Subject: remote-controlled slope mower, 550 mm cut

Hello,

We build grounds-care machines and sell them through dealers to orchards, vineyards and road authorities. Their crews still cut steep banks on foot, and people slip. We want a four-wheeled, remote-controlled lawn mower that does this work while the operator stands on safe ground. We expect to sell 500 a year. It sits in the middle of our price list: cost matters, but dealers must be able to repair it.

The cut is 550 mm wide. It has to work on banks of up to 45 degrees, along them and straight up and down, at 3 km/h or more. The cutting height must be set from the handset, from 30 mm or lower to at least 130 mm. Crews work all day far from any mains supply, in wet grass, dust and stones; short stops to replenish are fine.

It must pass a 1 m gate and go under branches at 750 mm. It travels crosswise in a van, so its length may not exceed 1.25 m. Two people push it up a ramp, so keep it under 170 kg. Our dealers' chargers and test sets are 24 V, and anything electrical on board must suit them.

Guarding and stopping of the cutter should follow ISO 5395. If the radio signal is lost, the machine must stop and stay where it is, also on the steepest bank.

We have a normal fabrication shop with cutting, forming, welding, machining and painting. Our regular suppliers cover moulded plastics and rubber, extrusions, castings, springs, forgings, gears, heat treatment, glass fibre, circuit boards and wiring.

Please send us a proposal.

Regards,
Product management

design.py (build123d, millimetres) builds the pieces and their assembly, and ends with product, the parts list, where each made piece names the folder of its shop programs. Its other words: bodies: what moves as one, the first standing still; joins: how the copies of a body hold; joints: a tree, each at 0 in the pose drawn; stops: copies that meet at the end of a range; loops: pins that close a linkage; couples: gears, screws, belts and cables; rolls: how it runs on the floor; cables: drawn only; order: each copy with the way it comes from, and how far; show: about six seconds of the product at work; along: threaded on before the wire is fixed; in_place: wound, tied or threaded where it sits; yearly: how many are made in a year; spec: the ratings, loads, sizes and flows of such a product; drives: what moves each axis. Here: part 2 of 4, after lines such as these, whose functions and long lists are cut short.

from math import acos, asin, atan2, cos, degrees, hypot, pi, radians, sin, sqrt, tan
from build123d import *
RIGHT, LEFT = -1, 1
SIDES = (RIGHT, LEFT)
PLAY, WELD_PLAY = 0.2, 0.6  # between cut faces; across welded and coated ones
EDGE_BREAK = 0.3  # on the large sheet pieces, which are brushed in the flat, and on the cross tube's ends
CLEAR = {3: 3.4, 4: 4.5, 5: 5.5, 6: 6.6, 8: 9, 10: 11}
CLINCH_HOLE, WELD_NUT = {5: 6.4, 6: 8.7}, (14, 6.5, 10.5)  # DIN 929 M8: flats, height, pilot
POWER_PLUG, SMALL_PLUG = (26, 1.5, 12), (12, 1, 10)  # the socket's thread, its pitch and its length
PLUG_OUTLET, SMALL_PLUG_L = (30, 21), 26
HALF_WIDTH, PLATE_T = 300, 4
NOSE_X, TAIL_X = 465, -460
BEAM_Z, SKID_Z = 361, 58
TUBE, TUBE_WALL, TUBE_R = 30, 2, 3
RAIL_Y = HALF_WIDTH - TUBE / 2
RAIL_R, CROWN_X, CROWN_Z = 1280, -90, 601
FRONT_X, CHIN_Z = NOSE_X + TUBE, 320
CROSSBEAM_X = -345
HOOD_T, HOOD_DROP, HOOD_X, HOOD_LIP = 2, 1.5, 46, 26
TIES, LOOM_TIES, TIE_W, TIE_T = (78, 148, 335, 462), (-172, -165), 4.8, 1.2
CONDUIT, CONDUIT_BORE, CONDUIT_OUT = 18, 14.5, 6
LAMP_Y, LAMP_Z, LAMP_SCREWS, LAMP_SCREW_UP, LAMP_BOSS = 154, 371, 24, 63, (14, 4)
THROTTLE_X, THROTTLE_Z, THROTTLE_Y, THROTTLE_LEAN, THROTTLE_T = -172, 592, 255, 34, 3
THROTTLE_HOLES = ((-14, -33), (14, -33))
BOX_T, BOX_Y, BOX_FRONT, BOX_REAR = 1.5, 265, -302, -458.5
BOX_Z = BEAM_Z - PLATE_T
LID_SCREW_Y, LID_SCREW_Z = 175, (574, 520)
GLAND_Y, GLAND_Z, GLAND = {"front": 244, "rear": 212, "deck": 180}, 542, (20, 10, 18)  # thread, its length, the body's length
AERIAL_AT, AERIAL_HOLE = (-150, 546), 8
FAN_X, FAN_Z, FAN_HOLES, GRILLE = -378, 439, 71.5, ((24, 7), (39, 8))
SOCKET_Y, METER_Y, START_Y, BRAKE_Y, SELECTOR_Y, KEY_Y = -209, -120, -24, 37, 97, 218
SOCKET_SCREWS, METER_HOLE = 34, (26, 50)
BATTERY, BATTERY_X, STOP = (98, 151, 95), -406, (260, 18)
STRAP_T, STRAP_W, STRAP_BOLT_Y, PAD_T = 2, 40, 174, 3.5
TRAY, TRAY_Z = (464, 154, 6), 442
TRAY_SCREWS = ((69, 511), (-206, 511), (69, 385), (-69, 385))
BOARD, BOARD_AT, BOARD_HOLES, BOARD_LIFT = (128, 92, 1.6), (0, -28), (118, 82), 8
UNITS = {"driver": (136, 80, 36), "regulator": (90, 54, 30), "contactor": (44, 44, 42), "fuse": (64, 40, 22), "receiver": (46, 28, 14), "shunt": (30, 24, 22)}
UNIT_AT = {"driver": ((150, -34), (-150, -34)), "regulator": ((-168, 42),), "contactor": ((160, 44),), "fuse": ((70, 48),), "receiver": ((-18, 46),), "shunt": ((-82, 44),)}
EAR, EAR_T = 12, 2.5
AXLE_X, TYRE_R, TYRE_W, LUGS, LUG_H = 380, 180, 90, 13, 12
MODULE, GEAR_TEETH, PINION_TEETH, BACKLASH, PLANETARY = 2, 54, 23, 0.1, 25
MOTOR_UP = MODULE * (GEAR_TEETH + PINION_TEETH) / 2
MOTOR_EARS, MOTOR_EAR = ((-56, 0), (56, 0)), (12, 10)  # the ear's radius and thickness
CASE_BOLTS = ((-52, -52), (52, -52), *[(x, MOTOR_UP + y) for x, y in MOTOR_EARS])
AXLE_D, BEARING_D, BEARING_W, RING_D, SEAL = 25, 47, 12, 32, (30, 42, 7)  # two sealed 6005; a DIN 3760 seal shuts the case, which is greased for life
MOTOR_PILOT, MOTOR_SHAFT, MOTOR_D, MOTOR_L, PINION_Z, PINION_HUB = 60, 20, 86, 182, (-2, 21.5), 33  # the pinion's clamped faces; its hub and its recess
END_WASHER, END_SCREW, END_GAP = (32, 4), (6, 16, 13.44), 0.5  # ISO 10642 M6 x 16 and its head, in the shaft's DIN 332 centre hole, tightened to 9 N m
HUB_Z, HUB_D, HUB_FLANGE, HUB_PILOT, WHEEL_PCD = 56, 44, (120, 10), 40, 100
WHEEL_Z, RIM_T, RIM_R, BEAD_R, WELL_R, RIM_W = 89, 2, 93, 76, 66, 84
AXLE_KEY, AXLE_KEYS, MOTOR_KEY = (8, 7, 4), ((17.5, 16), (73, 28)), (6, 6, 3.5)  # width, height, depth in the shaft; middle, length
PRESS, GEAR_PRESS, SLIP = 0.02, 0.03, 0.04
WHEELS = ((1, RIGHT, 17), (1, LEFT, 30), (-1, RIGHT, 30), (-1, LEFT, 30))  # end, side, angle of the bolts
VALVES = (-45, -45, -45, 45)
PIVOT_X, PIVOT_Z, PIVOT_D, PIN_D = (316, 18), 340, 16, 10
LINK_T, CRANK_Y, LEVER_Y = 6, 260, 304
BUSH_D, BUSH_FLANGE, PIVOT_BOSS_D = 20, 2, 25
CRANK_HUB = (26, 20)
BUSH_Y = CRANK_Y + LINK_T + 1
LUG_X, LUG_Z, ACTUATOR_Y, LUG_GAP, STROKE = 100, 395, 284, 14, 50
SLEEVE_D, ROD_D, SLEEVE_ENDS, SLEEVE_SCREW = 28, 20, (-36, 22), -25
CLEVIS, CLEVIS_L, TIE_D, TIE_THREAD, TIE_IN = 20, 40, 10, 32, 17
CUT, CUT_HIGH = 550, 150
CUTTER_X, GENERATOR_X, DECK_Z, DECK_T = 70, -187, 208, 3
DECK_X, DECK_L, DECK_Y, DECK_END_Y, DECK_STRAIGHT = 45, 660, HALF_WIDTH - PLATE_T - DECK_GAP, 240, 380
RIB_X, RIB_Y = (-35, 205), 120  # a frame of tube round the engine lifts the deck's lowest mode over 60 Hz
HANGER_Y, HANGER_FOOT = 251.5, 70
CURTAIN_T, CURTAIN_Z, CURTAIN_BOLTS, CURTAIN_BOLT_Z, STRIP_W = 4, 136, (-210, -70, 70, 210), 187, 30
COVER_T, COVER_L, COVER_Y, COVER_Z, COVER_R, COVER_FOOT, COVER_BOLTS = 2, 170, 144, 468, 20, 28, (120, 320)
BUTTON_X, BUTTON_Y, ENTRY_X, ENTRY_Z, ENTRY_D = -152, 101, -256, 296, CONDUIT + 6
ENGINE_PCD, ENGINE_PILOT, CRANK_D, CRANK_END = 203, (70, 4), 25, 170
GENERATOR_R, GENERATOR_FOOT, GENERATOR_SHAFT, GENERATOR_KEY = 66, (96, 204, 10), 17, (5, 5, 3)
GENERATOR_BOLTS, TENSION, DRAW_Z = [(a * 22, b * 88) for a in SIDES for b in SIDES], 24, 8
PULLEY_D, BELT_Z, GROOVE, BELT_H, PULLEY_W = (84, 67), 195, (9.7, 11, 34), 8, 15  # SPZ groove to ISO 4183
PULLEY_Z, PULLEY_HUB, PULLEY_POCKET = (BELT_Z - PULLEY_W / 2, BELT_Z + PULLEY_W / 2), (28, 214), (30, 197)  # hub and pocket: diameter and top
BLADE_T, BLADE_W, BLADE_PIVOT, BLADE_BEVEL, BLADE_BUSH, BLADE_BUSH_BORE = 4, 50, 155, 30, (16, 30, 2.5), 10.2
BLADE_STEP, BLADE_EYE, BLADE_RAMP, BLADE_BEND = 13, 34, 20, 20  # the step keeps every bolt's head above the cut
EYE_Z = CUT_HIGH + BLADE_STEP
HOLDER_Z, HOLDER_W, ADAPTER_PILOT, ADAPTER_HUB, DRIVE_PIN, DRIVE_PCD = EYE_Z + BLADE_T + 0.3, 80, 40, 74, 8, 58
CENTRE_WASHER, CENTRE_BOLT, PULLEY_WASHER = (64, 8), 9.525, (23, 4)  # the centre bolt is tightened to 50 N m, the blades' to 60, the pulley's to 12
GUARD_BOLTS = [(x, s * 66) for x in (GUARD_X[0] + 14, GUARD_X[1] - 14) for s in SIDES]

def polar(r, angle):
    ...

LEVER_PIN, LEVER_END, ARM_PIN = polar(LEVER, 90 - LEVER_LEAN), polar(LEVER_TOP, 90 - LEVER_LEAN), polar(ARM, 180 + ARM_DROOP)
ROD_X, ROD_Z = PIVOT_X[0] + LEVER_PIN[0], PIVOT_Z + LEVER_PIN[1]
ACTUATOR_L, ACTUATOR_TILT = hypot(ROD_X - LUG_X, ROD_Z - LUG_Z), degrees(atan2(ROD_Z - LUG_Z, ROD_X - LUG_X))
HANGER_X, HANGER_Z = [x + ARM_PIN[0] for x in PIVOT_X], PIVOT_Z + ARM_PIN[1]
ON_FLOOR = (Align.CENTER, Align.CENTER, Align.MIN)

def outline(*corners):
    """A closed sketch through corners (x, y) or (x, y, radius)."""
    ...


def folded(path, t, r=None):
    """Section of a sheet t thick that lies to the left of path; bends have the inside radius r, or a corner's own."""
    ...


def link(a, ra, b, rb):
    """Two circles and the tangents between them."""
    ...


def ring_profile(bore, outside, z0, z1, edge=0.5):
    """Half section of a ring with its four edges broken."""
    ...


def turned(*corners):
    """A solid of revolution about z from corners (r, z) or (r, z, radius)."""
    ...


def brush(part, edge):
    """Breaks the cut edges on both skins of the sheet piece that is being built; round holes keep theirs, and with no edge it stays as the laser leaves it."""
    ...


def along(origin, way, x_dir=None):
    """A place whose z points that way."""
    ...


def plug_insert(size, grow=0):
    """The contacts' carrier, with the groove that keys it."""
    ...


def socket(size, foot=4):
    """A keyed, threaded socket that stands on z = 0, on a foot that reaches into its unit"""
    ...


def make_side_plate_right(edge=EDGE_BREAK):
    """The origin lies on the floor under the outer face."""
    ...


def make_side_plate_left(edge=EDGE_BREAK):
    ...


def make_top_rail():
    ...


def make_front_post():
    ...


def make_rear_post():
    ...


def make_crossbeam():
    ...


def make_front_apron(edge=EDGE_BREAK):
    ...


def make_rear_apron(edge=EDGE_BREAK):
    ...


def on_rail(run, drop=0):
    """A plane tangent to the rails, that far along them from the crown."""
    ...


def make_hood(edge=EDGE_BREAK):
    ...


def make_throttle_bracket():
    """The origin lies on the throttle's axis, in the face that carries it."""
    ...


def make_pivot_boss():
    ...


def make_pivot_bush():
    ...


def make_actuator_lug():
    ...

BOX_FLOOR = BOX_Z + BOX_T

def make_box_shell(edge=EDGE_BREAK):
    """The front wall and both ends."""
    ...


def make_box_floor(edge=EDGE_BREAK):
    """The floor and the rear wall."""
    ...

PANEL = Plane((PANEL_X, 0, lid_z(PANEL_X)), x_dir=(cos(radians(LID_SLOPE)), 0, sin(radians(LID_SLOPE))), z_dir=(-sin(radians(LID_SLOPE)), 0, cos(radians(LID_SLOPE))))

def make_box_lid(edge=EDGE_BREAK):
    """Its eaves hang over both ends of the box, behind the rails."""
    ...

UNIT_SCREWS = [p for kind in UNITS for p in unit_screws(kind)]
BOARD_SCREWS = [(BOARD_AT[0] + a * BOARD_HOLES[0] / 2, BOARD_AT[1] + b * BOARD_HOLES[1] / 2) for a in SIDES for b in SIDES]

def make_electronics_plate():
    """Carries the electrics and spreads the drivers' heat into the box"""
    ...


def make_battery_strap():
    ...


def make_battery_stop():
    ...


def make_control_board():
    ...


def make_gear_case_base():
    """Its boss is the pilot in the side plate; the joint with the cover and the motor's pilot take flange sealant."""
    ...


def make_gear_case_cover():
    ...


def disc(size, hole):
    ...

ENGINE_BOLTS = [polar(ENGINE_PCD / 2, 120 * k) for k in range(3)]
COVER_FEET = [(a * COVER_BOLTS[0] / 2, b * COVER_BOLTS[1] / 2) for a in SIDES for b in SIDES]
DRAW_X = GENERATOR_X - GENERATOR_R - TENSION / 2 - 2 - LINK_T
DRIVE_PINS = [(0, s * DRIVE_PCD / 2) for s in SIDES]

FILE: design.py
BLADE_BOLTS = [(s * BLADE_PIVOT, 0) for s in (1, -1)]


def make_blade_holder(edge=EDGE_BREAK):
    with BuildPart() as part:
        with BuildSketch():
            side = [(BLADE_PIVOT + 24, 23, 22), (0, HOLDER_W / 2 + 2, 300), (-BLADE_PIVOT - 24, 23, 22)]
            add(outline(*side, *[(-x, -y, r) for x, y, r in side]))
            Circle((ADAPTER_PILOT + PLAY) / 2, mode=Mode.SUBTRACT)
            with Locations(*DRIVE_PINS):
                Circle((DRIVE_PIN + 0.4) / 2, mode=Mode.SUBTRACT)
            with Locations(*BLADE_BOLTS):
                Circle(5, mode=Mode.SUBTRACT)
        extrude(amount=LINK_T)
        brush(part, edge)
    return part.part


BLADE_L, BLADE_KNEE = sqrt(CUT**2 - BLADE_W**2) / 2 - BLADE_PIVOT, BLADE_EYE + BLADE_STEP / tan(radians(BLADE_RAMP))
BLADE_EDGE = round(BLADE_KNEE + 6)


def make_blade():
    """Stepped down from its eye, it cuts with the -y edge of its lower end"""
    half = BLADE_W / 2
    with BuildPart() as part:
        with BuildSketch(Plane.XZ):
            add(folded([(-half, 0), (BLADE_EYE, 0), (BLADE_KNEE, -BLADE_STEP), (BLADE_L, -BLADE_STEP)], BLADE_T, BLADE_BEND))
        extrude(amount=half, both=True)
        fillet(part.edges().filter_by(Axis.Z).group_by(Axis.X)[0], 20)
        Hole((BLADE_BUSH[0] + 0.3) / 2)
        with BuildSketch(Plane.YZ.offset(BLADE_EDGE)):
            with Locations((-half, -BLADE_STEP)):
                add(outline((0, 0), (BLADE_T / tan(radians(BLADE_BEVEL)), BLADE_T), (0, BLADE_T)))
        extrude(amount=BLADE_L, mode=Mode.SUBTRACT)
    return part.part


def flanged_bush(bore, d, flange, t, top):
    return [(bore / 2, -t), (flange / 2 - 0.5, -t), (flange / 2, 0.5 - t), (flange / 2, 0), (d / 2, 0), (d / 2, top - 0.3), (d / 2 - 0.3, top), (bore / 2, top)]


BLADE_BUSH_PROFILE = flanged_bush(BLADE_BUSH_BORE, *BLADE_BUSH, HOLDER_Z - EYE_Z)


def make_blade_bush():
    """The bolt clamps it to the tapped holder and a thin nut locks the bolt, so the blade swings free"""
    return turned(*BLADE_BUSH_PROFILE)


def make_centre_washer():
    """Bridges the adapter's pilot to clamp the holder, and shuts in the drive pins"""
    return disc(CENTRE_WASHER, 10)


# ---------------------------------------------------------------- standard parts
HEX = {3: (5.5, 2, 2.4, 4), 4: (7, 2.8, 3.2, 5), 6: (10, 4, 5.2, 7), 8: (13, 5.3, 6.8, 9.2), 10: (16, 6.4, 8.4, 11.4), 12: (18, 7.5, 10.8, 14.4), CENTRE_BOLT: (14.3, 6, 0, 0)}  # flats, head, nut, lock nut
WASHERS = {5: (5.3, 10, 1), 6: (6.4, 12, 1.6), 8: (8.4, 16, 1.6), 10: (10.5, 20, 2), 12: (13, 24, 2.5), 16: (17, 30, 3)}
PIN_HEADS = {10: (18, 4, 3.2), 16: (25, 4.5, 3.2)}  # head, its height, cross hole


def hexagon(flats, high):
    with BuildPart() as part:
        with BuildSketch():
            RegularPolygon(flats / 2, 6, major_radius=False)
        extrude(amount=high)
        add(turned((0, 0), (flats / 2, 0), (flats * 0.6, flats * 0.08), (flats * 0.6, high - flats * 0.08), (flats / 2, high), (0, high)), mode=Mode.INTERSECT)
    return part.part


def shank(d, length, top=0):
    return turned((0, top), (d / 2, top), (d / 2, 0.1 * d - length), (0.4 * d, -length), (0, -length))


def hex_bolt(d, length):
    with BuildPart() as part:
        add(hexagon(*HEX[d][:2]))
        add(shank(d, length))
    return part.part


def socket_screw(d, length, head, high, key, crown):
    """A cap screw, or with a larger crown a button or pan head."""
    with BuildPart() as part:
        add(turned((0, 0), (head / 2, 0), (head / 2, high, crown), (0, high)))
        add(shank(d, length))
        with BuildSketch(Plane.XY.offset(high)):
            if key:
                RegularPolygon(key / 2, 6, major_radius=False)
            else:
                Rectangle(d, d / 5)
                Rectangle(d / 5, d)
        extrude(amount=-0.55 * high, mode=Mode.SUBTRACT)
    return part.part


def pan_screw(d, length):
    head, high = {3: (5.6, 2.4), 4: (8, 3.1), 5: (9.5, 3.7)}[d]
    return socket_screw(d, length, head, high, 0, high / 2)


def countersunk_screw(d, length, head, key):
    """The origin lies in the top of its head."""
    high = (head - d) / 2
    with BuildPart() as part:
        add(turned((0, 0), (head / 2, 0), (d / 2, -high), (0, -high)))
        add(shank(d, length, -high))
        with BuildSketch():
            RegularPolygon(key / 2, 6, major_radius=False)
        extrude(amount=-0.6 * high, mode=Mode.SUBTRACT)
    return part.part


def make_end_washer():
    d, _, head = END_SCREW
    with BuildPart() as part:
        Cylinder(END_WASHER[0] / 2, END_WASHER[1], align=ON_FLOOR)
        with Locations((0, 0, END_WASHER[1])):
            CounterSinkHole(CLEAR[d] / 2, head / 2, END_WASHER[1], 90)
    return part.part


def nut(d, thin=False):
    """A nylon-insert nut, or a thin nut."""
    flats, _, high, top = HEX[d]
    with BuildPart() as part:
        add(hexagon(flats, d / 2 if thin else high))
        if not thin:
            add(turned((0, high), (0.47 * flats, high), (0.4 * flats, top), (0, top)))
        Hole(d / 2)
    return part.part


def washer(d):
    return disc(WASHERS[d][1:], WASHERS[d][0])


def clinch_nut(d):
    outside, high = {5: (8.7, 2), 6: (11, 4)}[d]
    return turned((d / 2, -0.9), (CLINCH_HOLE[d] / 2, -0.9), (CLINCH_HOLE[d] / 2, 0), (outside / 2, 0), (outside / 2, high), (d / 2, high))


def make_weld_nut():
    with BuildPart() as part:
        add(hexagon(*WELD_NUT[:2]))
        Cylinder(WELD_NUT[2] / 2 - 0.05, 0.9, align=(Align.CENTER, Align.CENTER, Align.MAX))
        Hole(4)
    return part.part


def dowel(d, length):
    return turned((0, 0), (0.4 * d, 0), (d / 2, 0.1 * d), (d / 2, length - 0.1 * d), (0.4 * d, length), (0, length))


def parallel_key(key, length):
    with BuildPart() as part:
        with BuildSketch(Plane.YZ):
            SlotOverall(length, key[0], rotation=90)
        extrude(amount=key[1])
    return part.part


def cross_hole(d, grip):
    return grip + WELD_PLAY + PIN_HEADS[d][2] / 2


def clevis_pin(d, length, grip):
    head, high, hole = PIN_HEADS[d]
    r = d / 2 - 0.02
    with BuildPart() as part:
        add(turned((0, high), (head / 2 - 1, high), (head / 2, high - 1), (head / 2, 0), (r, 0), (r, 1 - length), (r - 1, -length), (0, -length)))
        with Locations(along((0, 0, -cross_hole(d, grip)), (1, 0, 0))):
            Hole(hole / 2)
    return part.part


def split_pin(d, legs=0):
    """For a pin of that size, with its legs bent round it, or that long and spread."""
    wire = PIN_HEADS[d][2] - 0.3
    with BuildPart() as part:
        with BuildSketch():
            Rectangle(d + wire / 2, 0.85 * wire)
            with Locations((-d / 2 - wire + 0.1, 0)):
                Circle(wire)
                Circle(wire / 2, mode=Mode.SUBTRACT)
            if legs:
                with Locations(*[Location((d / 2 + wire / 8, s * wire / 5), 40 * s) for s in SIDES]):
                    Rectangle(legs, 0.42 * wire, align=(Align.MIN, Align.CENTER))
            else:
                SlotArc(Edge.make_three_point_arc(*[polar(d / 2 + wire / 4, 60 * k) for k in (-1, 0, 1)]), wire / 2)
        extrude(amount=wire / 4, both=True)
    return part.part


def make_clevis():
    with BuildPart() as part:
        with Locations((-12, 0, 0)):
            Box(38, CLEVIS, CLEVIS, align=(Align.MIN, Align.CENTER, Align.CENTER))
        chamfer(part.edges().filter_by(Axis.Z).group_by(Axis.X)[0], 4)
        with Locations(along((0, 0, 0), (1, 0, 0))):
            with Locations((0, 0, 26)):
                Cylinder(9, CLEVIS_L - 26, align=ON_FLOOR)
            Cylinder(TIE_D / 2, CLEVIS_L, align=ON_FLOOR, mode=Mode.SUBTRACT)
        Box(40, 2 * CLEVIS, CLEVIS / 2, mode=Mode.SUBTRACT)
        Hole((PIN_D + 0.05) / 2)
    return part.part


def make_lip_seal():
    lip, outside, wide = SEAL[0] / 2, SEAL[1] / 2, SEAL[2]
    return turned((outside, 0), (outside, wide), (lip, wide), (lip, 1.5), (lip + 2, 1), (lip + 2, wide - 2), (outside - 1.5, wide - 2), (outside - 1.5, 0))


def make_belt():
    """The origin lies on the cutter's axis, in the plane of the grooves."""
    top, bottom = GROOVE[0] / 2, GROOVE[0] / 2 - BELT_H * tan(radians(GROOVE[2] / 2))
    loop = lambda less, z: Pos(0, 0, z) * link((0, 0), PULLEY_D[0] / 2 - less, (GENERATOR_X - CUTTER_X, 0), PULLEY_D[1] / 2 - less)
    with BuildPart() as part:
        extrude(loop(0, 0), top, both=True)
        loft([loop(0, -top), loop(BELT_H, -bottom), loop(BELT_H, bottom), loop(0, top)], ruled=True, mode=Mode.SUBTRACT)
    return part.part


def cable_tie(held, head):
    """Over a rail and round the corners (y, z, radius) under it; the origin lies on top of the rail."""
    with BuildPart() as part:
        with BuildSketch(Plane.YZ):
            inside = outline((TUBE / 2, 0, TUBE_R), (-TUBE / 2, 0, TUBE_R), *held)
            add(offset(inside, TIE_T, mode=Mode.PRIVATE))
            add(inside, mode=Mode.SUBTRACT)
        extrude(amount=TIE_W / 2, both=True)
        with Locations((0, *head)):
            Box(6, 7, 5)
    return part.part


def make_cable_tie():
    low, r = -TUBE - CONDUIT, CONDUIT / 2
    return cable_tie([(-TUBE / 2, -TUBE, TUBE_R), (CONDUIT_OUT - 5, low, r), (TUBE / 2, low, r)], (CONDUIT_OUT - 1, low - 3))


def make_loom_tie():
    return cable_tie([(-53, -48, CONDUIT / 2), (-42, -60, CONDUIT / 2), (TUBE / 2, -TUBE, TUBE_R)], (-40, -60.5))


def grommet(hole, t, lip=2):
    r, rim = hole / 2, hole / 2 + 1.5 * lip
    return turned((r - 3, -t - lip), (rim, -t - lip, lip / 2), (rim, -t), (r, -t), (r, 0), (rim, 0), (rim, lip, lip / 2), (r - 3, lip))


def make_conduit_gland():
    """Grips a conduit and seals it to the wall."""
    d, tail, long = GLAND
    with BuildPart() as part:
        add(hexagon(d + 5, 6))
        add(turned((0, -tail), (d / 2 - 0.8, -tail), (d / 2, 0.8 - tail), (d / 2, 6), (d / 2 + 2, 6), (d / 2 + 2, long, 1.5), (0, long)))
        with Locations((0, 0, long)):
            CounterBoreHole(CONDUIT_BORE / 2, CONDUIT / 2, long - 4)
    return part.part


def make_gland_nut():
    with BuildPart() as part:
        add(hexagon(GLAND[0] + 5, 6))
        Hole(GLAND[0] / 2)
    return part.part


def plug_body(size, wall, high):
    """A coupling nut round a keyed insert; the origin lies at its socket's foot."""
    d, _, long = size
    with BuildPart() as part:
        add(turned((d / 2, 2), (d / 2 + wall, 2), (d / 2 + wall, long + 3), (d / 2, long + 3), (d / 2, high, d / 8), (0, high), (0, long + 1), (d / 2, long + 1)))
        extrude(Pos(0, 0, long / 2) * plug_insert(size), long, dir=(0, 0, 1))
    return part.part


def make_power_plug():
    """Its lead leaves at a right angle, along +x"""
    reach, up = PLUG_OUTLET
    with BuildPart() as part:
        add(plug_body(POWER_PLUG, 3, up + 13))
        with Locations(along((0, 0, up + 1), (1, 0, 0))):
            Cylinder(CONDUIT / 2, reach, align=ON_FLOOR)
        with Locations(along((POWER_PLUG[0] / 2 + 4, 0, up), (1, 0, 0))):
            add(turned((0, 0), (CONDUIT / 2 + 3, 0), (CONDUIT / 2 + 3, reach - POWER_PLUG[0] / 2 - 4, 1.5), (0, reach - POWER_PLUG[0] / 2 - 4)))
    return part.part


def make_small_plug():
    return plug_body(SMALL_PLUG, 1.5, SMALL_PLUG_L)


# ---------------------------------------------------------------- bought wheel
VALVE, VALVE_D, BEAD_Z = along((BEAD_R + 1, 0, 6), (-1, 0, 0.4), (0, 1, 0)), 8, 35


def crowned(side, top, radius):
    """A section between a side's corners and their mirror image, rounded across at the radius top."""
    run, half = top - side[-1][0], side[-1][1]
    for _ in range(4):
        apex = top + radius * (hypot(run, half) / half - 1)
        run = apex - side[-1][0]
    return outline(*side, (apex, 0, radius), *[(c[0], -c[1], *c[2:]) for c in side[::-1]])


def tyre_section(less, foot):
    side = [(foot, BEAD_Z - less, 0 if less else 2), (RIM_R + 1, BEAD_Z - less, 3), (118, TYRE_W / 2 + 1 - less, 40 - less), (TYRE_R - LUG_H - 9 - less, 39 - less, 16 - less)]
    return crowned(side, TYRE_R - LUG_H - less, 70 - 4 * less)


def make_tyre():
    half = TYRE_W / 2
    with BuildPart() as lug:
        with BuildSketch(Plane.YZ.offset(TYRE_R - 60)):
            add(outline((-25, half + 2), (-20, 22, 14), (3, -9, 7), (18, 1, 7), (-1, 28, 10), (0, half + 2)))
        extrude(amount=62)
        revolve(Plane.XZ.rotated((0, 0, 180)) * crowned([(132, half - 12), (138, half), (TYRE_R - 14, half - 2, 5)], TYRE_R, 62), Axis.Z, mode=Mode.INTERSECT)
    with BuildPart() as part:
        revolve(Plane.XZ * tyre_section(0, BEAD_R), Axis.Z)
        add(turned((124, 2 - half), (125, -half), (128, -half), (129, 2 - half), (129, half - 2), (128, half), (125, half), (124, half - 2)))  # ribs on the side walls
        add([lug.part.mirror(Plane.XY).rotate(Axis.Z, 360 * (k + 0.5) / LUGS).mirror(Plane.XY) for k in range(LUGS)])
        add([lug.part.rotate(Axis.Z, 360 * k / LUGS).mirror(Plane.XY) for k in range(LUGS)])
        revolve(Plane.XZ * tyre_section(6, BEAD_R - 1), Axis.Z, mode=Mode.SUBTRACT)
    return part.part


def make_inner_tube():
    with BuildPart() as part:
        revolve(Plane.XZ.rotated((0, 0, 180)) * tyre_section(6.2, BEAD_R + 0.2), Axis.Z)
        revolve(Plane.XZ.rotated((0, 0, 180)) * tyre_section(7.7, BEAD_R + 1.7), Axis.Z, mode=Mode.SUBTRACT)
        with Locations(VALVE * Pos(0, 0, -4)):
            Cylinder(VALVE_D / 2, 38, align=ON_FLOOR)
    return part.part


def rim_half(valve):
    """The two pressings are welded back to back; the tyre is levered on over their well."""
    with BuildPart() as part:
        with BuildSketch(Plane.XZ):
            add(folded([(HUB_PILOT / 2 + PLAY, 0), (WELL_R, 0, 3), (WELL_R + 2, 18, 3), (BEAD_R, 23, 3), (BEAD_R, BEAD_Z, 2), (RIM_R - 4, BEAD_Z, 6), (RIM_R + 1, RIM_W / 2)], RIM_T))
        revolve(axis=Axis.Z)
        with PolarLocations(WHEEL_PCD / 2, 4, 45):
            Hole(CLEAR[10] / 2)
        if valve:
            with Locations(VALVE):
                Cylinder(VALVE_D / 2 + 0.5, 36, mode=Mode.SUBTRACT)
    return part.part


# ---------------------------------------------------------------- bought motors
MOTOR_SOCKET = along((0, MOTOR_D / 2 - 5, 18 - MOTOR_L), (0, 1, 0), (0, 0, 1))
MOTOR_SHAFT_END = PINION_Z[1] - END_GAP


def make_wheel_motor():
    """Planetary head, motor and brake; the origin lies in the flange's face, which bears on the inside of the side plate."""
    r, pilot, well = MOTOR_D / 2, (MOTOR_PILOT - SLIP) / 2, PINION_HUB / 2 + 2
    with BuildPart() as part:
        with BuildSketch():
            for ear in MOTOR_EARS:
                add(link((0, 0), r, ear, MOTOR_EAR[0]))
            Circle(well, mode=Mode.SUBTRACT)
            with Locations(*MOTOR_EARS):
                Circle(CLEAR[8] / 2, mode=Mode.SUBTRACT)
        extrude(amount=-MOTOR_EAR[1])
        add(turned((13, 0), (well, 0), (well, 9), (pilot - 1, 9), (pilot, 8), (pilot, 0), (40, 0), (40, -62), (r, -66), (r, -74), (r - 1, -74), (r - 1, -138), (r, -138), (r, -146),
                   (r - 5, -146), (r - 5, -MOTOR_L, 4), (0, -MOTOR_L), (0, -40), (17.5, -40), (17.5, -28), (13, -28)))
        with Locations(MOTOR_SOCKET):
            add(socket(POWER_PLUG))
    return part.part


def keyed_shaft(profile, d, key, middle, length, tapped=None):
    """A unit's shaft with its key; tapped: size and depth of the hole in its lower end."""
    with BuildPart() as part:
        add(turned(*profile))
        with Locations((d / 2 - key[2], 0, middle)):
            add(parallel_key(key, length))
        if tapped:
            with Locations(along((0, 0, min(c[1] for c in profile)), (0, 0, -1))):
                Hole(tapped[0] / 2, tapped[1])
    return part.part


def make_wheel_motor_shaft():
    """The origin lies in the gear case's mounting face; the pinion stops on the shoulder, and the shaft ends short of the end washer."""
    r, shoulder, end, back = MOTOR_SHAFT / 2, PINION_Z[0], MOTOR_SHAFT_END, -40 - PLATE_T
    with BuildPart() as part:
        add(keyed_shaft([(0, back + 0.05), (17.45, back + 0.05), (17.45, back + 11.95), (12.97, back + 11.95), (12.97, shoulder), (r, shoulder), (r, end - 1), (r - 1, end), (0, end)],
                        MOTOR_SHAFT, MOTOR_KEY, (shoulder + end) / 2, 20))
        with Locations((0, 0, end)):
            Hole(END_SCREW[0] / 2, END_SCREW[1])
    return part.part


ACTUATOR_GEARS, ACTUATOR_MOTOR, ACTUATOR_UP = (13, 37), (38, 112), 41
ACTUATOR_END = ACTUATOR_L + SLEEVE_ENDS[0] - STROKE - 1
ACTUATOR_SOCKET, SPIGOT = Pos(sum(ACTUATOR_GEARS) / 2, 0, ACTUATOR_UP + 21), (12, 3)


def make_actuator_case():
    """The origin lies on the rear pin, and the rod points to +x."""
    with BuildPart() as part:
        with BuildSketch(Plane.YZ.offset(ACTUATOR_GEARS[0])):
            add(link((0, 0), 19.5, (0, ACTUATOR_UP), 20.5))
        extrude(amount=ACTUATOR_GEARS[1] - ACTUATOR_GEARS[0])
        fillet(part.edges().group_by(Axis.X)[0], 4)
        with BuildSketch(Plane.YZ.offset(ACTUATOR_GEARS[1] - 5)):  # the seam of the gear case's lid
            add(link((0, 0), 21, (0, ACTUATOR_UP), 22))
            add(link((0, 0), 19, (0, ACTUATOR_UP), 20), mode=Mode.SUBTRACT)
        extrude(amount=0.6, mode=Mode.SUBTRACT)
        with BuildSketch(Plane.YZ.offset(ACTUATOR_GEARS[1])):
            RectangleRounded(33, 36, 13)
        extrude(amount=ACTUATOR_END - 12 - ACTUATOR_GEARS[1])
        with Locations(along((ACTUATOR_END - 12, 0, 0), (1, 0, 0)), along((ACTUATOR_GEARS[1], 0, ACTUATOR_UP), (1, 0, 0))):
            Cylinder(*SPIGOT, align=ON_FLOOR)
        with BuildSketch(Plane.XZ):
            add(outline((ACTUATOR_GEARS[0] + 1, -10), (ACTUATOR_GEARS[0] + 1, 10), (-10, 10, 9), (-10, -10, 9)))
            Circle((PIN_D + 0.1) / 2, mode=Mode.SUBTRACT)
        extrude(amount=LUG_GAP / 2 - WELD_PLAY, both=True)
        with Locations(along((ACTUATOR_END, 0, 0), (1, 0, 0))):
            Hole(ROD_D / 2 - 0.05, ACTUATOR_END - 20)
        with Locations(*[along((ACTUATOR_GEARS[1], s * 16, 19), (1, 0, 0)) for s in SIDES]):
            add(pan_screw(3, 3))
        with Locations(ACTUATOR_SOCKET):
            add(socket(SMALL_PLUG))
    return part.part


def make_actuator_motor():
    r, long = ACTUATOR_MOTOR[0] / 2, ACTUATOR_MOTOR[1] - ACTUATOR_GEARS[1]
    bore, deep = SPIGOT
    return turned((0, deep), (bore, deep), (bore, 0), (r + 0.5, 0), (r + 0.5, 8), (r, 8), (r, long - 4), (bore, long - 4), (bore, long - 4 - deep), (0, long - 4 - deep))


def make_actuator_motor_cap():
    r, (bore, deep) = ACTUATOR_MOTOR[0] / 2, SPIGOT
    return turned((0, -deep), (bore, -deep), (bore, 0), (r, 0), (r, 4, 1), (r - 2, 4), (r - 2, 3), (6, 3), (5, 6), (0, 6))


def make_actuator_wiper():
    with BuildPart() as part:
        with BuildSketch(Plane.YZ.offset(ACTUATOR_END - 12)):
            RectangleRounded(34.5, 38, 14)
            Circle(ROD_D / 2 - 0.05, mode=Mode.SUBTRACT)
        extrude(amount=12)
        chamfer(part.faces().sort_by(Axis.X)[-1].outer_wire().edges(), 2)
        with Locations(along((ACTUATOR_END - 12, 0, 0), (1, 0, 0))):
            Cylinder(*SPIGOT, align=ON_FLOOR, mode=Mode.SUBTRACT)
    return part.part


def make_actuator_rod():
    tip = ACTUATOR_L - 14
    with BuildPart() as part:
        with BuildSketch(Plane.YZ.offset(tip)):
            Circle(ROD_D / 2 - 0.1)
        extrude(amount=20.5 + STROKE - tip)
        chamfer(part.edges().group_by(Axis.X)[-1], 1)
        with Locations(along((ACTUATOR_L + SLEEVE_SCREW, 0, 0), (0, 1, 0))):
            Hole(6.1 / 2)
    return part.part


SHROUD_R, SHROUD_Z, RECOIL_Z, TANK_Z, FILLER = 112, (150, 230), 291, (140, 227), (-100, 84)
RECOIL_FOOT, RECOIL_EARS = SHROUD_Z[1] + 8, [polar(100, 112 + 60 * k) for k in range(6)]
ENGINE_SOCKET = along((-90, 0, ENTRY_Z - DECK_Z), (-1, 0, 0), (0, -1, 0))  # for starter, solenoid and ignition


def make_engine_block():
    pilot, deep = ENGINE_PILOT
    with BuildPart() as part:
        add(turned((0, -deep), (pilot / 2, -deep), (pilot / 2, 0), (80, 0), (88, 40), (94, 40), (94, 52), (89, 52), (86, TANK_Z[0] - 2), (100, TANK_Z[0]), (100, SHROUD_Z[0]), (0, SHROUD_Z[0])))
        with BuildSketch():
            for x, y in ENGINE_BOLTS:
                add(link((x / 2, y / 2), 30, (x, y), 14))
        extrude(amount=28)
        with Locations((60, 0, 92)):
            Box(140, 76, 76, align=(Align.MIN, Align.CENTER, Align.CENTER))
        with BuildSketch(*[Plane.YZ.offset(98 + 10 * k) for k in range(9)]):  # cooling fins
            with Locations((0, 92)):
                RectangleRounded(112, 104, 14)
        extrude(amount=3)
        with BuildSketch(Plane.YZ.offset(200)):  # rocker cover
            with Locations((0, 92)):
                RectangleRounded(84, 84, 14)
        extrude(amount=24, taper=10)
        with Locations((150, 0, 92)):  # inlet and exhaust ports
            Cylinder(17, 150, rotation=(90, 0, 0))
        with BuildSketch(Plane.XY.offset(40)):  # starter bracket
            add(link((10, -60), 26, (12, -126), 33))
        extrude(amount=12)
        with Locations(*[along((x, y, 0), (0, 0, -1)) for x, y in ENGINE_BOLTS]):
            Hole(5, 24)
        with Locations(ENGINE_SOCKET):
            add(socket(POWER_PLUG, 6))
        add(turned((0, -deep), (15.03, -deep), (15.03, 60), (40, 60), (40, 120), (15.03, 120), (15.03, 140), (0, 140)), mode=Mode.SUBTRACT)
    return part.part


def make_crankshaft():
    r, end, shoulder = CRANK_D / 2, CRANK_END - DECK_Z, PULLEY_Z[1] - DECK_Z
    return keyed_shaft([(0, end), (r - 1, end), (r, end + 1), (r, shoulder), (15, shoulder), (15, 60.05), (39, 60.05), (39, 119.95), (15, 119.95), (15, 139), (0, 139)], CRANK_D, AXLE_KEY, (end + shoulder) / 2, 28, (CENTRE_BOLT, 32))


def make_engine_shroud():
    """The fan cover with the recoil starter's housing."""
    foot = RECOIL_FOOT
    with BuildPart() as part:
        with BuildSketch(Plane.XY.offset(SHROUD_Z[0])):
            Circle(SHROUD_R)
            add(outline((20, -108), (195, -72, 25), (195, 72, 25), (20, 108)))
        extrude(amount=SHROUD_Z[1] - SHROUD_Z[0])
        chamfer(part.edges().group_by(Axis.Z)[-1], 9)
        add(turned((0, SHROUD_Z[1]), (101, SHROUD_Z[1]), (101, foot - 2), (94, foot), (77, RECOIL_Z, 7), (0, RECOIL_Z)))
        add(turned((30, SHROUD_Z[1]), (91, SHROUD_Z[1]), (91, foot), (74, RECOIL_Z - 3), (30, RECOIL_Z - 3)), mode=Mode.SUBTRACT)
        with Locations((0, 0, RECOIL_Z)):
            Cylinder(32, 2)
        with Locations((0, 0, RECOIL_Z - 2)), PolarLocations(53, 30):
            Box(28, 4.5, 8, mode=Mode.SUBTRACT)
        with Locations(*[(0, 0, foot + 9 + 14 * k) for k in range(3)]), PolarLocations(86, 18):
            Box(24, 20, 8, mode=Mode.SUBTRACT)
        with Locations(Location((-42, -72, 272), 245)):  # rope guide
            Box(24, 24, 22)
        with Locations(*[(x, y, foot) for x, y in RECOIL_EARS]):
            Cylinder(7, 12, align=(Align.CENTER, Align.CENTER, Align.MAX))
            Hole(3, 10)
    return part.part


def make_starter_handle():
    with BuildPart() as part:
        with BuildSketch():
            add(outline((12, -8), (24, -9), (26, -16), (38, -16, 5), (38, 70, 5), (26, 70, 4), (22, 9), (12, 8)))
        extrude(amount=9, both=True)
        fillet(part.edges().group_by(Axis.Z)[-1], 2)
    return part.part


def make_fuel_tank():
    with BuildPart() as part:
        with BuildSketch(Plane.XY.offset(TANK_Z[0])):
            add(outline((-30, -145, 12), (-30, 122, 12), (-140, 122, 36), (-140, -145, 36)))
        extrude(amount=TANK_Z[1] - TANK_Z[0])
        fillet(part.edges().group_by(Axis.Z)[-1] + part.edges().group_by(Axis.Z)[0], 11)
        Cylinder(SHROUD_R, RECOIL_Z, align=ON_FLOOR, mode=Mode.SUBTRACT)
        with Locations((*FILLER, TANK_Z[1])):
            Cylinder(18, 8, align=ON_FLOOR)
            with Locations((0, 0, 8)):
                add(turned((0, 0), (27, 0), (27, 16, 3), (18, 17), (16, 20), (0, 20)))
                with Locations((0, 0, 6)), PolarLocations(26, 8):
                    Cylinder(3.5, 12)
    return part.part


def rounded_box(size, radius):
    with BuildPart() as part:
        Box(*size)
        fillet(part.edges(), radius)
    return part.part


def make_carburettor():
    """With the governor's bracket, where the throttle cable ends."""
    with BuildPart() as part:
        with Locations((150, 95, 92)):
            Box(38, 40, 36)
            with Locations((0, 0, -18)):
                Cylinder(19, 30, align=(Align.CENTER, Align.CENTER, Align.MAX))
        with BuildSketch(Plane.XZ.offset(-115)):
            add(outline((131, 80), (131, 108), (60, 112, 10), (40, 146, 6), (-22, 146, 6), (-22, 104, 6), (50, 84, 10)))
        extrude(amount=2)
        with Locations(*[along((x, 115, z), (0, 1, 0)) for x, z in ((-8, 120), (22, 132), (48, 104))]):
            Cylinder(7, 12, align=ON_FLOOR)
    return part.part


def make_air_filter():
    with BuildPart() as part:
        with Locations((128, 142, 118)):
            add(rounded_box((96, 54, 130), 14))
    return part.part


def make_muffler():
    """Its pipe blows out over the deck's front lip, through the apron's arch"""
    with BuildPart() as part:
        with Locations((135, -110, 92)):
            add(rounded_box((130, 70, 96), 18))
        with BuildLine():
            FilletPolyline((190, -112, 84), (222, -112, 84), (262, -92, 66), radius=25)
        with BuildSketch(Plane.YZ.offset(190)):
            with Locations((-112, 84)):
                Circle(11)
                Circle(9.5, mode=Mode.SUBTRACT)
        sweep()
    return part.part


def make_starter_motor():
    with BuildPart() as part:
        with Locations((12, -126, 52)):
            add(turned((0, 0), (30, 0), (30, 66), (34, 66), (34, 76), (26, 78), (26, 96, 6), (0, 96)))
    return part.part


GENERATOR_H, GENERATOR_SOCKET = 190, along((-GENERATOR_R, 0, ENTRY_Z - DECK_Z), (-1, 0, 0))
DRAW_DEPTH, GENERATOR_END = 36, PULLEY_POCKET[1] + 1 - DECK_Z


def make_generator():
    """The slots in its foot let it slide, to tension the belt."""
    r, well, deep = GENERATOR_R, PULLEY_HUB[0] / 2 + 3, PULLEY_HUB[1] + 1 - DECK_Z
    with BuildPart() as part:
        with BuildSketch():
            RectangleRounded(*GENERATOR_FOOT[:2], 12)
            Circle(well, mode=Mode.SUBTRACT)
            with Locations(*GENERATOR_BOLTS):
                SlotCenterToCenter(TENSION, CLEAR[8], mode=Mode.SUBTRACT)
        extrude(amount=GENERATOR_FOOT[2])
        add(turned((10.03, deep), (well, deep), (well, 0), (r, 0), (r, 14), (r - 4, 14), (r - 4, 60), (r, 60), (r, 130), (r - 4, 130), (r - 4, 150), (r, 150), (r, 162), (r - 6, GENERATOR_H, 8), (0, GENERATOR_H), (0, 150),
                   (10.03, 150), (10.03, 130), (40, 130), (40, 60), (10.03, 60)))
        with Locations((0, 0, GENERATOR_H)), PolarLocations(40, 16):
            Box(24, 5, 10, mode=Mode.SUBTRACT)
        with Locations(along((-r, 0, DRAW_Z), (-1, 0, 0))):
            Hole(3, DRAW_DEPTH)
        with Locations(GENERATOR_SOCKET):
            add(socket(POWER_PLUG))
    return part.part

def make_generator_rotor():
    r, end, shoulder = GENERATOR_SHAFT / 2, GENERATOR_END, PULLEY_HUB[1] - DECK_Z
    return keyed_shaft([(0, end), (r - 0.5, end), (r, end + 0.5), (r, shoulder), (10, shoulder), (10, 60.05), (39.5, 60.05), (39.5, 129.95), (10, 129.95), (10, 149), (0, 149)], GENERATOR_SHAFT, GENERATOR_KEY,
                       (end + shoulder) / 2, 14, (8, 25))


# ---------------------------------------------------------------- bought lamps and controls
def make_lamp_bracket():
    with BuildPart() as part:
        with BuildSketch():
            with Locations((0, 18)):
                RectangleRounded(128, 110, 7)
            with Locations(*[(s * 41, LAMP_SCREW_UP - 1) for s in SIDES]):
                SlotOverall(26, 7, mode=Mode.SUBTRACT)
            with Locations(*[(s * LAMP_SCREWS / 2, LAMP_SCREW_UP) for s in SIDES]):
                Circle(CLEAR[4] / 2, mode=Mode.SUBTRACT)
            Circle(LAMP_BOSS[0] / 2, mode=Mode.SUBTRACT)
        extrude(amount=1.5)
    return part.part


LAMP_SOCKET, BUTTON_SOCKET = along((0, 0, -LAMP_BOSS[1]), (0, 0, -1)), along((0, 0, -42), (0, 0, -1))


def make_lamp_reflector():
    with BuildPart() as part:
        with BuildSketch(Plane.XY.offset(1.5)):
            RectangleRounded(114, 56, 5)
        extrude(amount=18)
        with Locations((0, 6, 19.5)), GridLocations(18, 1, 6, 1):
            Cone(3, 8.5, 9, align=(Align.CENTER, Align.CENTER, Align.MAX), mode=Mode.SUBTRACT)
        with Locations((0, -18, 19.5)), GridLocations(1, 5, 1, 3):
            Box(104, 2, 3, mode=Mode.SUBTRACT)
        with Locations((0, 0, -LAMP_BOSS[1])):
            Cylinder(LAMP_BOSS[0] / 2, 2 * LAMP_BOSS[1], align=ON_FLOOR)
        with Locations(LAMP_SOCKET):
            add(socket(SMALL_PLUG))
    return part.part


def make_lamp_lens():
    with BuildPart() as part:
        with BuildSketch(Plane.XY.offset(1.5)):
            RectangleRounded(138, 78, 10)
        extrude(amount=9)
        with BuildSketch(Plane.XY.offset(10.5)):
            RectangleRounded(128, 68, 9)
        extrude(amount=16, taper=8)
        fillet(part.edges().group_by(Axis.Z)[-1], 4)
        with BuildSketch(Plane.XY.offset(1.5)):
            RectangleRounded(116, 58, 6)
        extrude(amount=21, mode=Mode.SUBTRACT)
    return part.part


def make_throttle_housing():
    """The origin lies on the lever's axis, in the mounting face; +x is rearward."""
    with BuildPart() as part:
        with BuildSketch() as shell:
            add(outline((-41, 2, 12), (-24, 31, 22), (18, 31, 26), (45, 6, 10), (44, -22, 10), (28, -42, 10), (-22, -42, 14), (-39, -28, 10)))
        extrude(amount=26)
        fillet(part.edges().group_by(Axis.Z)[-1], 4)
        with BuildSketch(Plane.XY.offset(19)):  # the seam between its halves
            Circle(60)
            add(offset(shell.sketch, -0.6, mode=Mode.PRIVATE), mode=Mode.SUBTRACT)
        extrude(amount=0.6, mode=Mode.SUBTRACT)
        with BuildSketch(Plane.XY.offset(26)):  # ribs
            for y, long in ((-18, 62), (-27, 50)):
                with Locations((2, y)):
                    SlotOverall(long, 2.5)
        extrude(amount=1)
        with Locations(along((44, -14, 13), (1, 0, 0))):
            Cylinder(4.5, 16)
        with BuildSketch(Plane.XY.offset(8)):
            for s in SIDES:
                add(link((0, 0), 7, polar(44, 90 + s * THROTTLE_LEAN), 4))
            add(outline((0, 0), polar(60, 90 + THROTTLE_LEAN), polar(60, 90 - THROTTLE_LEAN)))
        extrude(amount=9, mode=Mode.SUBTRACT)
        with Locations((0, 0, 12.5)):
            Cylinder(4, 9)
        with Locations(*THROTTLE_HOLES):
            Hole(2.5, 12)
        with Locations((0, 0, 26)):
            Hole(2.5, 16)
    return part.part


def make_throttle_axle_screw():
    """With its washer; it sets the lever's friction."""
    with BuildPart() as part:
        Cylinder(9, 1.2, align=ON_FLOOR)
        with Locations((0, 0, 1.2)):
            add(pan_screw(5, 14))
    return part.part


def make_throttle_lever():
    with BuildPart() as part:
        with BuildSketch(Plane.XY.offset(8)):
            add(link((0, 0), 7, (0, 44), 4))
            Circle(4.05, mode=Mode.SUBTRACT)
        extrude(amount=9)
        with Locations(along((0, 42, 12.5), (0, 1, 0))):
            Cone(6, 8, 30, align=ON_FLOOR)
        with Locations((0, 74, 12.5)):
            add(rounded_box((15, 15, 60), 5))
    return part.part


def panel_device(bezel, body):
    """A 22 mm device; bezel: corners (r, z) above the panel, body: length below it."""
    return turned((0, -body), (10, -body), (10, -14), (11, -14), (11, 0), *bezel)


def plugged_device(bezel):
    with BuildPart() as part:
        add(panel_device(bezel, 42))
        with Locations(BUTTON_SOCKET):
            add(socket(SMALL_PLUG))
    return part.part


def make_panel_nut():
    return turned((11, 0), (14.5, 0), (14.5, 6), (11, 6))


def make_selector_knob():
    with BuildPart() as part:
        Cylinder(11, 3, align=ON_FLOOR)
        Box(24, 7, 13, align=ON_FLOOR)
        fillet(part.edges().group_by(Axis.Z)[-1], 2)
    return part.part


def make_meter():
    w, long = METER_HOLE[0] / 2 - 0.1, METER_HOLE[1] - PLAY
    with BuildPart() as part:
        with BuildSketch():
            RectangleRounded(34, 60, 2)
        extrude(amount=3)
        with BuildSketch(Plane.XZ):
            side = [(w, 0), (w, -BOX_T), (w + 0.6, -BOX_T), (w, -8), (w, -24)]
            add(outline(*side, *[(-x, z) for x, z in side[::-1]]))
        extrude(amount=long / 2, both=True)
        with Locations((0, 0, 3)):
            Box(13, 34, 2, mode=Mode.SUBTRACT)
    return part.part


def make_charging_socket():
    with BuildPart() as part:
        with BuildSketch():
            for s in SIDES:
                add(link((0, 0), 14, (0, s * SOCKET_SCREWS / 2), 5.5))
            with Locations(*[(0, s * SOCKET_SCREWS / 2) for s in SIDES]):
                Circle(CLEAR[3] / 2, mode=Mode.SUBTRACT)
        extrude(amount=2.5)
        Cylinder(11, 24, align=(Align.CENTER, Align.CENTER, Align.MAX))
        with Locations((0, 0, 5.5)):  # flap and its hinge
            add(rounded_box((28, 24, 7), 1.5))
            with Locations((15, 0, 0)):
                Cylinder(3.5, 25, rotation=(90, 0, 0))
    return part.part


def make_fan():
    with BuildPart() as part:
        with BuildSketch():
            RectangleRounded(80, 80, 5)
            Circle(38, mode=Mode.SUBTRACT)
            with GridLocations(FAN_HOLES, FAN_HOLES, 2, 2):
                Circle(CLEAR[4] / 2, mode=Mode.SUBTRACT)
        extrude(amount=25)
        Cylinder(16, 22, align=ON_FLOOR)
        with Locations((0, 0, 1.5)), PolarLocations(0, 2, 45, 180):
            Box(78, 4, 3)
        with Locations((0, 0, 13)), PolarLocations(25, 7):
            Box(22, 18, 1.2, rotation=(40, 0, 0))
    return part.part


BATTERY_POSTS = ((-36, -62), (36, -62))


def make_battery():
    with BuildPart() as part:
        Box(*BATTERY, align=ON_FLOOR)
        fillet(part.edges().filter_by(Axis.Z), 4)
        with Locations(*[(x, y, BATTERY[2]) for x, y in BATTERY_POSTS]):
            Cylinder(6, 5, align=ON_FLOOR)
    return part.part


def make_battery_pad():
    with BuildPart() as part:
        Box(STRAP_W, 2 * BATTERY[1] - 10, PAD_T, align=ON_FLOOR)
    return part.part


def electric_unit(kind, fins=0):
    """A cased unit with two screw ears."""
    long, wide, high = UNITS[kind]
    with BuildPart() as part:
        with BuildSketch():
            RectangleRounded(long + 2 * EAR, min(wide, 24), 3)
            with GridLocations(long + EAR, 1, 2, 1):
                Circle(CLEAR[4] / 2, mode=Mode.SUBTRACT)
        extrude(amount=EAR_T)
        with BuildSketch():
            RectangleRounded(long, wide, 3)
        extrude(amount=high)
        if fins:
            with Locations((0, 0, high)), GridLocations((long - 30) / (fins - 1), 1, fins, 1):
                Box(5, wide, 12, mode=Mode.SUBTRACT)
    return part.part


# ---------------------------------------------------------------- places
def flat(x, y, z, side, t=LINK_T):
    """For a plate that stands along the machine, from y outward."""
    return along((x, y + t if side == LEFT else -y, z), (0, -1, 0))


def outward(x, y, z, side, way=1, x_dir=(0, 0, -1)):
    return along((x, side * y, z), (0, way * side, 0), x_dir)


def under(z):
    """Turns a nut or washer over, to lie under the face at z."""
    return Pos(0, 0, z) * Rot(180, 0, 0)


def seen_from(side, angle):
    return angle if side == RIGHT else 180 - angle


DRIVES = [along((end * AXLE_X, s * HALF_WIDTH, TYRE_R), (0, s, 0), (-s, 0, 0)) for end, s, _ in WHEELS]
AXLES = [drive * Rot(0, 0, seen_from(s, angle)) for drive, (_, s, angle) in zip(DRIVES, WHEELS)]
PINIONS = [drive * Location((0, MOTOR_UP), 270 + (180 - (seen_from(s, angle) - 90) * GEAR_TEETH) / PINION_TEETH) for drive, (_, s, angle) in zip(DRIVES, WHEELS)]
MOTORS = [drive * Pos(0, MOTOR_UP, -PLATE_T) for drive in DRIVES]
RIMS = [drive * Location((0, 0, WHEEL_Z), seen_from(s, angle + valve)) for drive, (_, s, angle), valve in zip(DRIVES, WHEELS, VALVES)]
ACTUATORS = [Pos(LUG_X, s * ACTUATOR_Y, LUG_Z) * Rot(0, -ACTUATOR_TILT, 0) for s in SIDES]
SLEEVES = [place * along((ACTUATOR_L, 0, 0), (1, 0, 0), (0, 0, -s)) for place, s in zip(ACTUATORS, SIDES)]
TIE_X, TIE_Y = PIVOT_X[1] + LEVER_PIN[0], CRANK_Y - PLAY - CLEVIS / 2
LUG_Y = (ACTUATOR_Y - LUG_GAP / 2 - LINK_T, ACTUATOR_Y + LUG_GAP / 2)
# Pins: size, length, grip (with the washer), places
PINS = {
    "Front pivot pin": (PIVOT_D, 60, LEVER_Y + LINK_T + 3 - CRANK_Y, [outward(PIVOT_X[0], CRANK_Y, PIVOT_Z, s, -1, (-0.5, 0, 0.87)) for s in SIDES]),
    "Rear pivot pin": (PIVOT_D, 70, HALF_WIDTH - CRANK_Y + CRANK_HUB[1] + 3, [outward(PIVOT_X[1], HALF_WIDTH, PIVOT_Z, s) for s in SIDES]),
    "Lever pin": (PIN_D, 80, LEVER_Y + LINK_T - CRANK_Y + CLEVIS + 2 * PLAY + 2, [outward(ROD_X, LEVER_Y + LINK_T, ROD_Z, s) for s in SIDES]),
    "Clevis pin": (PIN_D, 35, LINK_T + CLEVIS + 2 * PLAY + 2, [outward(x, y + LINK_T, z, s) for x, y, z in ((TIE_X, CRANK_Y, ROD_Z), (LUG_X, LUG_Y[1], LUG_Z)) for s in SIDES]),
    "Hanger pin": (PIN_D, 25, CRANK_Y + LINK_T + 2 - HANGER_Y, [outward(x, HANGER_Y, HANGER_Z, s, -1) for x in HANGER_X for s in SIDES]),
}
PINNED = {d: [(place, grip) for size, _, grip, places in PINS.values() if size == d for place in places] for d in (PIVOT_D, PIN_D)}
DECK, ENGINE, GENERATOR = Pos(DECK_X, 0, DECK_Z), Pos(CUTTER_X, 0, DECK_Z), Pos(GENERATOR_X, 0, DECK_Z)
CUTTER = Pos(CUTTER_X, 0, 0)
BLADES = [CUTTER * Rot(0, 0, turn) * Pos(BLADE_PIVOT, 0, EYE_Z) for turn in (0, 180)]
LIPS = [along((DECK_X + end * DECK_L / 2, 0, CURTAIN_BOLT_Z), (end, 0, 0), (0, end, 0)) for end in (1, -1)]
BUTTONS = [Pos(BUTTON_X, s * BUTTON_Y, COVER_Z) for s in SIDES]
LAMPS = [along((FRONT_X - HOOD_DROP, s * LAMP_Y, LAMP_Z), (1, 0, 0)) for s in SIDES]
BRACKET = Pos(THROTTLE_X, -THROTTLE_Y, THROTTLE_Z) * Rot(0, degrees(asin((THROTTLE_X - CROWN_X) / RAIL_R)), 0)
THROTTLE = BRACKET * along((0, 0, 0), (0, 1, 0), (-1, 0, 0))
TRAY_BACK = along((BOX_FRONT - BOX_T, 0, TRAY_Z), (-1, 0, 0), (0, -1, 0))
TRAY_FACE = TRAY_BACK * Pos(0, 0, TRAY[2])
FAN = along((FAN_X, BOX_T - BOX_Y, FAN_Z), (0, 1, 0), (0, 0, 1))
BATTERIES = [Pos(BATTERY_X, s * BATTERY[1] / 2, BOX_FLOOR) * Rot(0, 0, 90 + 90 * s) for s in SIDES]
LID_SCREWS = [along((x, s * LID_SCREW_Y, z), (way, 0, 0)) for x, z, way in zip((BOX_FRONT, BOX_REAR), LID_SCREW_Z, (1, -1)) for s in SIDES]
SOCKET, METER, START, BRAKE, SELECTOR, KEY = (PANEL.location * Pos(0, y, 0) for y in (SOCKET_Y, METER_Y, START_Y, BRAKE_Y, SELECTOR_Y, KEY_Y))
GLANDS = [along((BOX_FRONT, s * y, GLAND_Z), (1, 0, 0)) for s in SIDES for y in GLAND_Y.values()]
POWER_PLUGS = [*[place * MOTOR_SOCKET for place in MOTORS], ENGINE * ENGINE_SOCKET, GENERATOR * GENERATOR_SOCKET]
SMALL_PLUGS = [place * at for places, at in ((ACTUATORS, ACTUATOR_SOCKET), (LAMPS, LAMP_SOCKET), (BUTTONS, BUTTON_SOCKET)) for place in places]
DRAW = along((DRAW_X, 0, DECK_Z + DRAW_Z), (1, 0, 0))

if __name__ == "__main__":

    def at(places, piece):
        return [place * piece for place in places]

    def each(places, points, z=0):
        return [place * Pos(*p, z) for place in places for p in points]

    def moved(places, by):
        return [place * by for place in places]

    def pins(name):
        return at(PINS[name][3], clevis_pin(*PINS[name][:3]))

    def ring(bore, outside):
        return turned(*ring_profile(bore, outside, 0, BEARING_W, 0.3))

    lamp_screws = each(LAMPS, [(s * LAMP_SCREWS / 2, LAMP_SCREW_UP) for s in SIDES])
    fan_screws = each([FAN], [(s * FAN_HOLES / 2, s * FAN_HOLES / 2) for s in SIDES])
    socket_screws = each([SOCKET], [(0, s * SOCKET_SCREWS / 2) for s in SIDES])
    curtain_bolts = each(LIPS, [(y, 0) for y in CURTAIN_BOLTS])
    strap_bolts = [Pos(BATTERY_X, s * STRAP_BOLT_Y, BOX_Z) for s in SIDES]
    guard_bolts, cover_bolts = [Pos(x, y, DECK_Z) for x, y in GUARD_BOLTS], each([GENERATOR], COVER_FEET)
    tie_ends = [along((x, s * TIE_Y, ROD_Z), (0, -1, 0), (way, 0, 0)) for s in SIDES for x, way in ((ROD_X, -1), (TIE_X, 1))]
    case_nuts = [drive * Pos(x, y, 0) * under(-PLATE_T - MOTOR_EAR[1] * (y > 0)) for drive in DRIVES for x, y in CASE_BOLTS]
    generator_bolts = each([GENERATOR], GENERATOR_BOLTS)
    assembly = Compound(children=[
        Pos(0, -HALF_WIDTH, 0) * make_side_plate_right(),  # Side plate right-1
        Pos(0, HALF_WIDTH, 0) * make_side_plate_left(),  # Side plate left-1
        Pos(NOSE_X, 0, 0) * make_front_apron(),  # Front apron-1
        Pos(TAIL_X, 0, 0) * Rot(0, 0, 180) * make_rear_apron(),  # Rear apron-1
        *at([along((CROSSBEAM_X, 0, BOX_Z - TUBE / 2), (0, 1, 0)), *[along((x, 0, DECK_Z + TUBE / 2), (0, 1, 0)) for x in RIB_X]], make_crossbeam()),  # Crossbeam
        *at([Pos(NOSE_X + TUBE / 2, s * RAIL_Y, CHIN_Z) for s in SIDES], make_front_post()),  # Front post
        *at([Pos(TAIL_X + TUBE / 2, s * RAIL_Y, BEAM_Z) * Rot(0, 0, 180) for s in SIDES], make_rear_post()),  # Rear post
        *at([Pos(0, s * RAIL_Y, 0) for s in SIDES], make_top_rail()),  # Top rail
        Location() * make_hood(),  # Hood-1
        BRACKET * make_throttle_bracket(),  # Throttle bracket-1
        *at([outward(x, BUSH_Y + BUSH_FLANGE, PIVOT_Z, s) for x in PIVOT_X for s in SIDES], make_pivot_boss()),  # Pivot boss
        *at([outward(x, BUSH_Y, PIVOT_Z, s) for x in PIVOT_X for s in SIDES], make_pivot_bush()),  # Pivot bush
        *at([flat(LUG_X, y, LUG_Z, s) for y in LUG_Y for s in SIDES], make_actuator_lug()),  # Actuator lug
        *at([on_rail(run).location * Location((0, s * RAIL_Y, 0), 90 - 90 * s) for s in SIDES for run in TIES], make_cable_tie()),  # Cable tie
        *at([on_rail(run).location * Location((0, s * RAIL_Y, 0), 90 - 90 * s) for s in SIDES for run in LOOM_TIES], make_loom_tie()),  # Loom tie
        *at(LAMPS, make_lamp_bracket()),  # Lamp bracket
        *at(LAMPS, make_lamp_reflector()),  # Lamp reflector
        *at(LAMPS, make_lamp_lens()),  # Lamp lens
        *at(moved(lamp_screws, Pos(0, 0, 1.5)), pan_screw(4, 10)),  # Lamp screw
        *at(moved(lamp_screws, under(-HOOD_T)) + moved(fan_screws, Pos(0, 0, 25)), nut(4)),  # Lock nut M4
        THROTTLE * make_throttle_housing(),  # Throttle housing-1
        THROTTLE * Rot(0, 0, THROTTLE_LEAN) * make_throttle_lever(),  # Throttle lever-1
        THROTTLE * Pos(0, 0, 26) * make_throttle_axle_screw(),  # Throttle axle screw-1
        *at(moved(each([THROTTLE], THROTTLE_HOLES), under(-THROTTLE_T)), pan_screw(5, 14)),  # Throttle screw
        *at(moved(LID_SCREWS, Pos(0, 0, BOX_T)), washer(5)),  # Lid washer
        *at(moved(LID_SCREWS, Pos(0, 0, BOX_T + WASHERS[5][2])), socket_screw(5, 12, 8.5, 5, 4, 0.5)),  # Lid screw
        Location() * make_box_floor(),  # Box floor-1
        Location() * make_box_shell(),  # Box shell-1
        Location() * make_box_lid(),  # Box lid-1
        *at(moved(LID_SCREWS, under(-BOX_T)), clinch_nut(5)),  # Clinch nut M5
        *at(moved(strap_bolts, under(0)) + guard_bolts + moved(cover_bolts, under(-DECK_T)), clinch_nut(6)),  # Clinch nut M6
        *at(GLANDS, make_conduit_gland()),  # Conduit gland
        *at(moved(GLANDS, under(-BOX_T)), make_gland_nut()),  # Gland nut
        along((BOX_FRONT, *AERIAL_AT), (1, 0, 0)) * grommet(AERIAL_HOLE, BOX_T, 1),  # Aerial grommet-1
        *at(POWER_PLUGS, make_power_plug()),  # Power plug
        *at(SMALL_PLUGS, make_small_plug()),  # Small plug
        FAN * make_fan(),  # Fan-1
        *at(moved(fan_screws, under(-BOX_T)), pan_screw(4, 35)),  # Fan screw
        Pos(BATTERY_X + BATTERY[0] / 2 + PLAY, 0, BOX_FLOOR) * make_battery_stop(),  # Battery stop-1
        *at(BATTERIES, make_battery()),  # Battery
        Pos(BATTERY_X, 0, BOX_FLOOR + BATTERY[2]) * make_battery_pad(),  # Battery pad-1
        Pos(BATTERY_X, 0, BOX_FLOOR) * make_battery_strap(),  # Battery strap-1
        *at(moved(strap_bolts, Pos(0, 0, BOX_T + STRAP_T)), hex_bolt(6, 12)),  # Strap bolt
        TRAY_BACK * make_electronics_plate(),  # Electronics plate-1
        *at(each([TRAY_FACE], UNIT_AT["driver"]), electric_unit("driver", 10)),  # Motor driver
        *at(each([TRAY_FACE], UNIT_AT["regulator"]), electric_unit("regulator", 7)),  # Rectifier regulator
        *at(each([TRAY_FACE], UNIT_AT["contactor"]), electric_unit("contactor")),  # Drive contactor
        *at(each([TRAY_FACE], UNIT_AT["fuse"]), electric_unit("fuse")),  # Fuse box
        *at(each([TRAY_FACE], UNIT_AT["receiver"]), electric_unit("receiver")),  # Radio receiver
        *at(each([TRAY_FACE], UNIT_AT["shunt"]), electric_unit("shunt")),  # Battery shunt
        *at(each([TRAY_FACE], UNIT_SCREWS, EAR_T), pan_screw(4, 8)),  # Unit screw
        *at([along((BOX_FRONT, y, z), (1, 0, 0)) for y, z in TRAY_SCREWS], pan_screw(4, 8)),  # Unit screw
        TRAY_FACE * Pos(*BOARD_AT, BOARD_LIFT) * make_control_board(),  # Control board-1
        *at(each([TRAY_FACE], BOARD_SCREWS), disc((6, BOARD_LIFT), 3.2)),  # Board spacer
        *at(each([TRAY_FACE], BOARD_SCREWS, BOARD_LIFT + BOARD[2]), pan_screw(3, 14)),  # Board screw
        SOCKET * make_charging_socket(),  # Charging socket-1
        *at(moved(socket_screws, Pos(0, 0, 2.5)), pan_screw(3, 10)),  # Socket screw
        *at(moved(socket_screws, under(-BOX_T)), nut(3)),  # Lock nut M3
        METER * make_meter(),  # Battery meter-1
        START * panel_device([(14.5, 0), (14.5, 13, 1.5), (11, 13), (11, 9), (0, 9)], 42),  # Start button-1
        START * Pos(0, 0, 9) * turned((0, 0), (11, 0), (11, 5, 1), (0, 5)),  # Start button cap-1
        BRAKE * panel_device([(14.5, 0), (14.5, 13, 1.5), (11, 13), (11, 7), (0, 7)], 42),  # Brake button-1
        BRAKE * Pos(0, 0, 7) * turned((0, 0), (11, 0), (11, 3, 1), (0, 3)),  # Brake button cap-1
        SELECTOR * panel_device([(14.5, 0), (14.5, 12, 1.5), (0, 12)], 42),  # Lamp switch-1
        SELECTOR * Pos(0, 0, 12) * Rot(0, 0, 140) * make_selector_knob(),  # Lamp switch knob-1
        KEY * panel_device([(14.5, 0), (14.5, 12, 1.5), (0, 12)], 42),  # Key switch-1
        KEY * Pos(0, 0, 12) * turned((0, 0), (12, 0), (11.5, 13, 2), (5, 13), (5, 12), (0, 12)),  # Key switch cap-1
        *at(moved([START, SELECTOR, KEY], under(-BOX_T)) + moved(BUTTONS, under(-COVER_T)) + moved([BRAKE], under(-BOX_T)), make_panel_nut()),  # Panel nut
        *at(DRIVES, make_gear_case_base()),  # Gear case base
        *at(DRIVES, make_gear_case_cover()),  # Gear case cover
        *at(MOTORS, make_wheel_motor()),  # Wheel motor
        *at(PINIONS, make_wheel_motor_shaft()),  # Wheel motor shaft
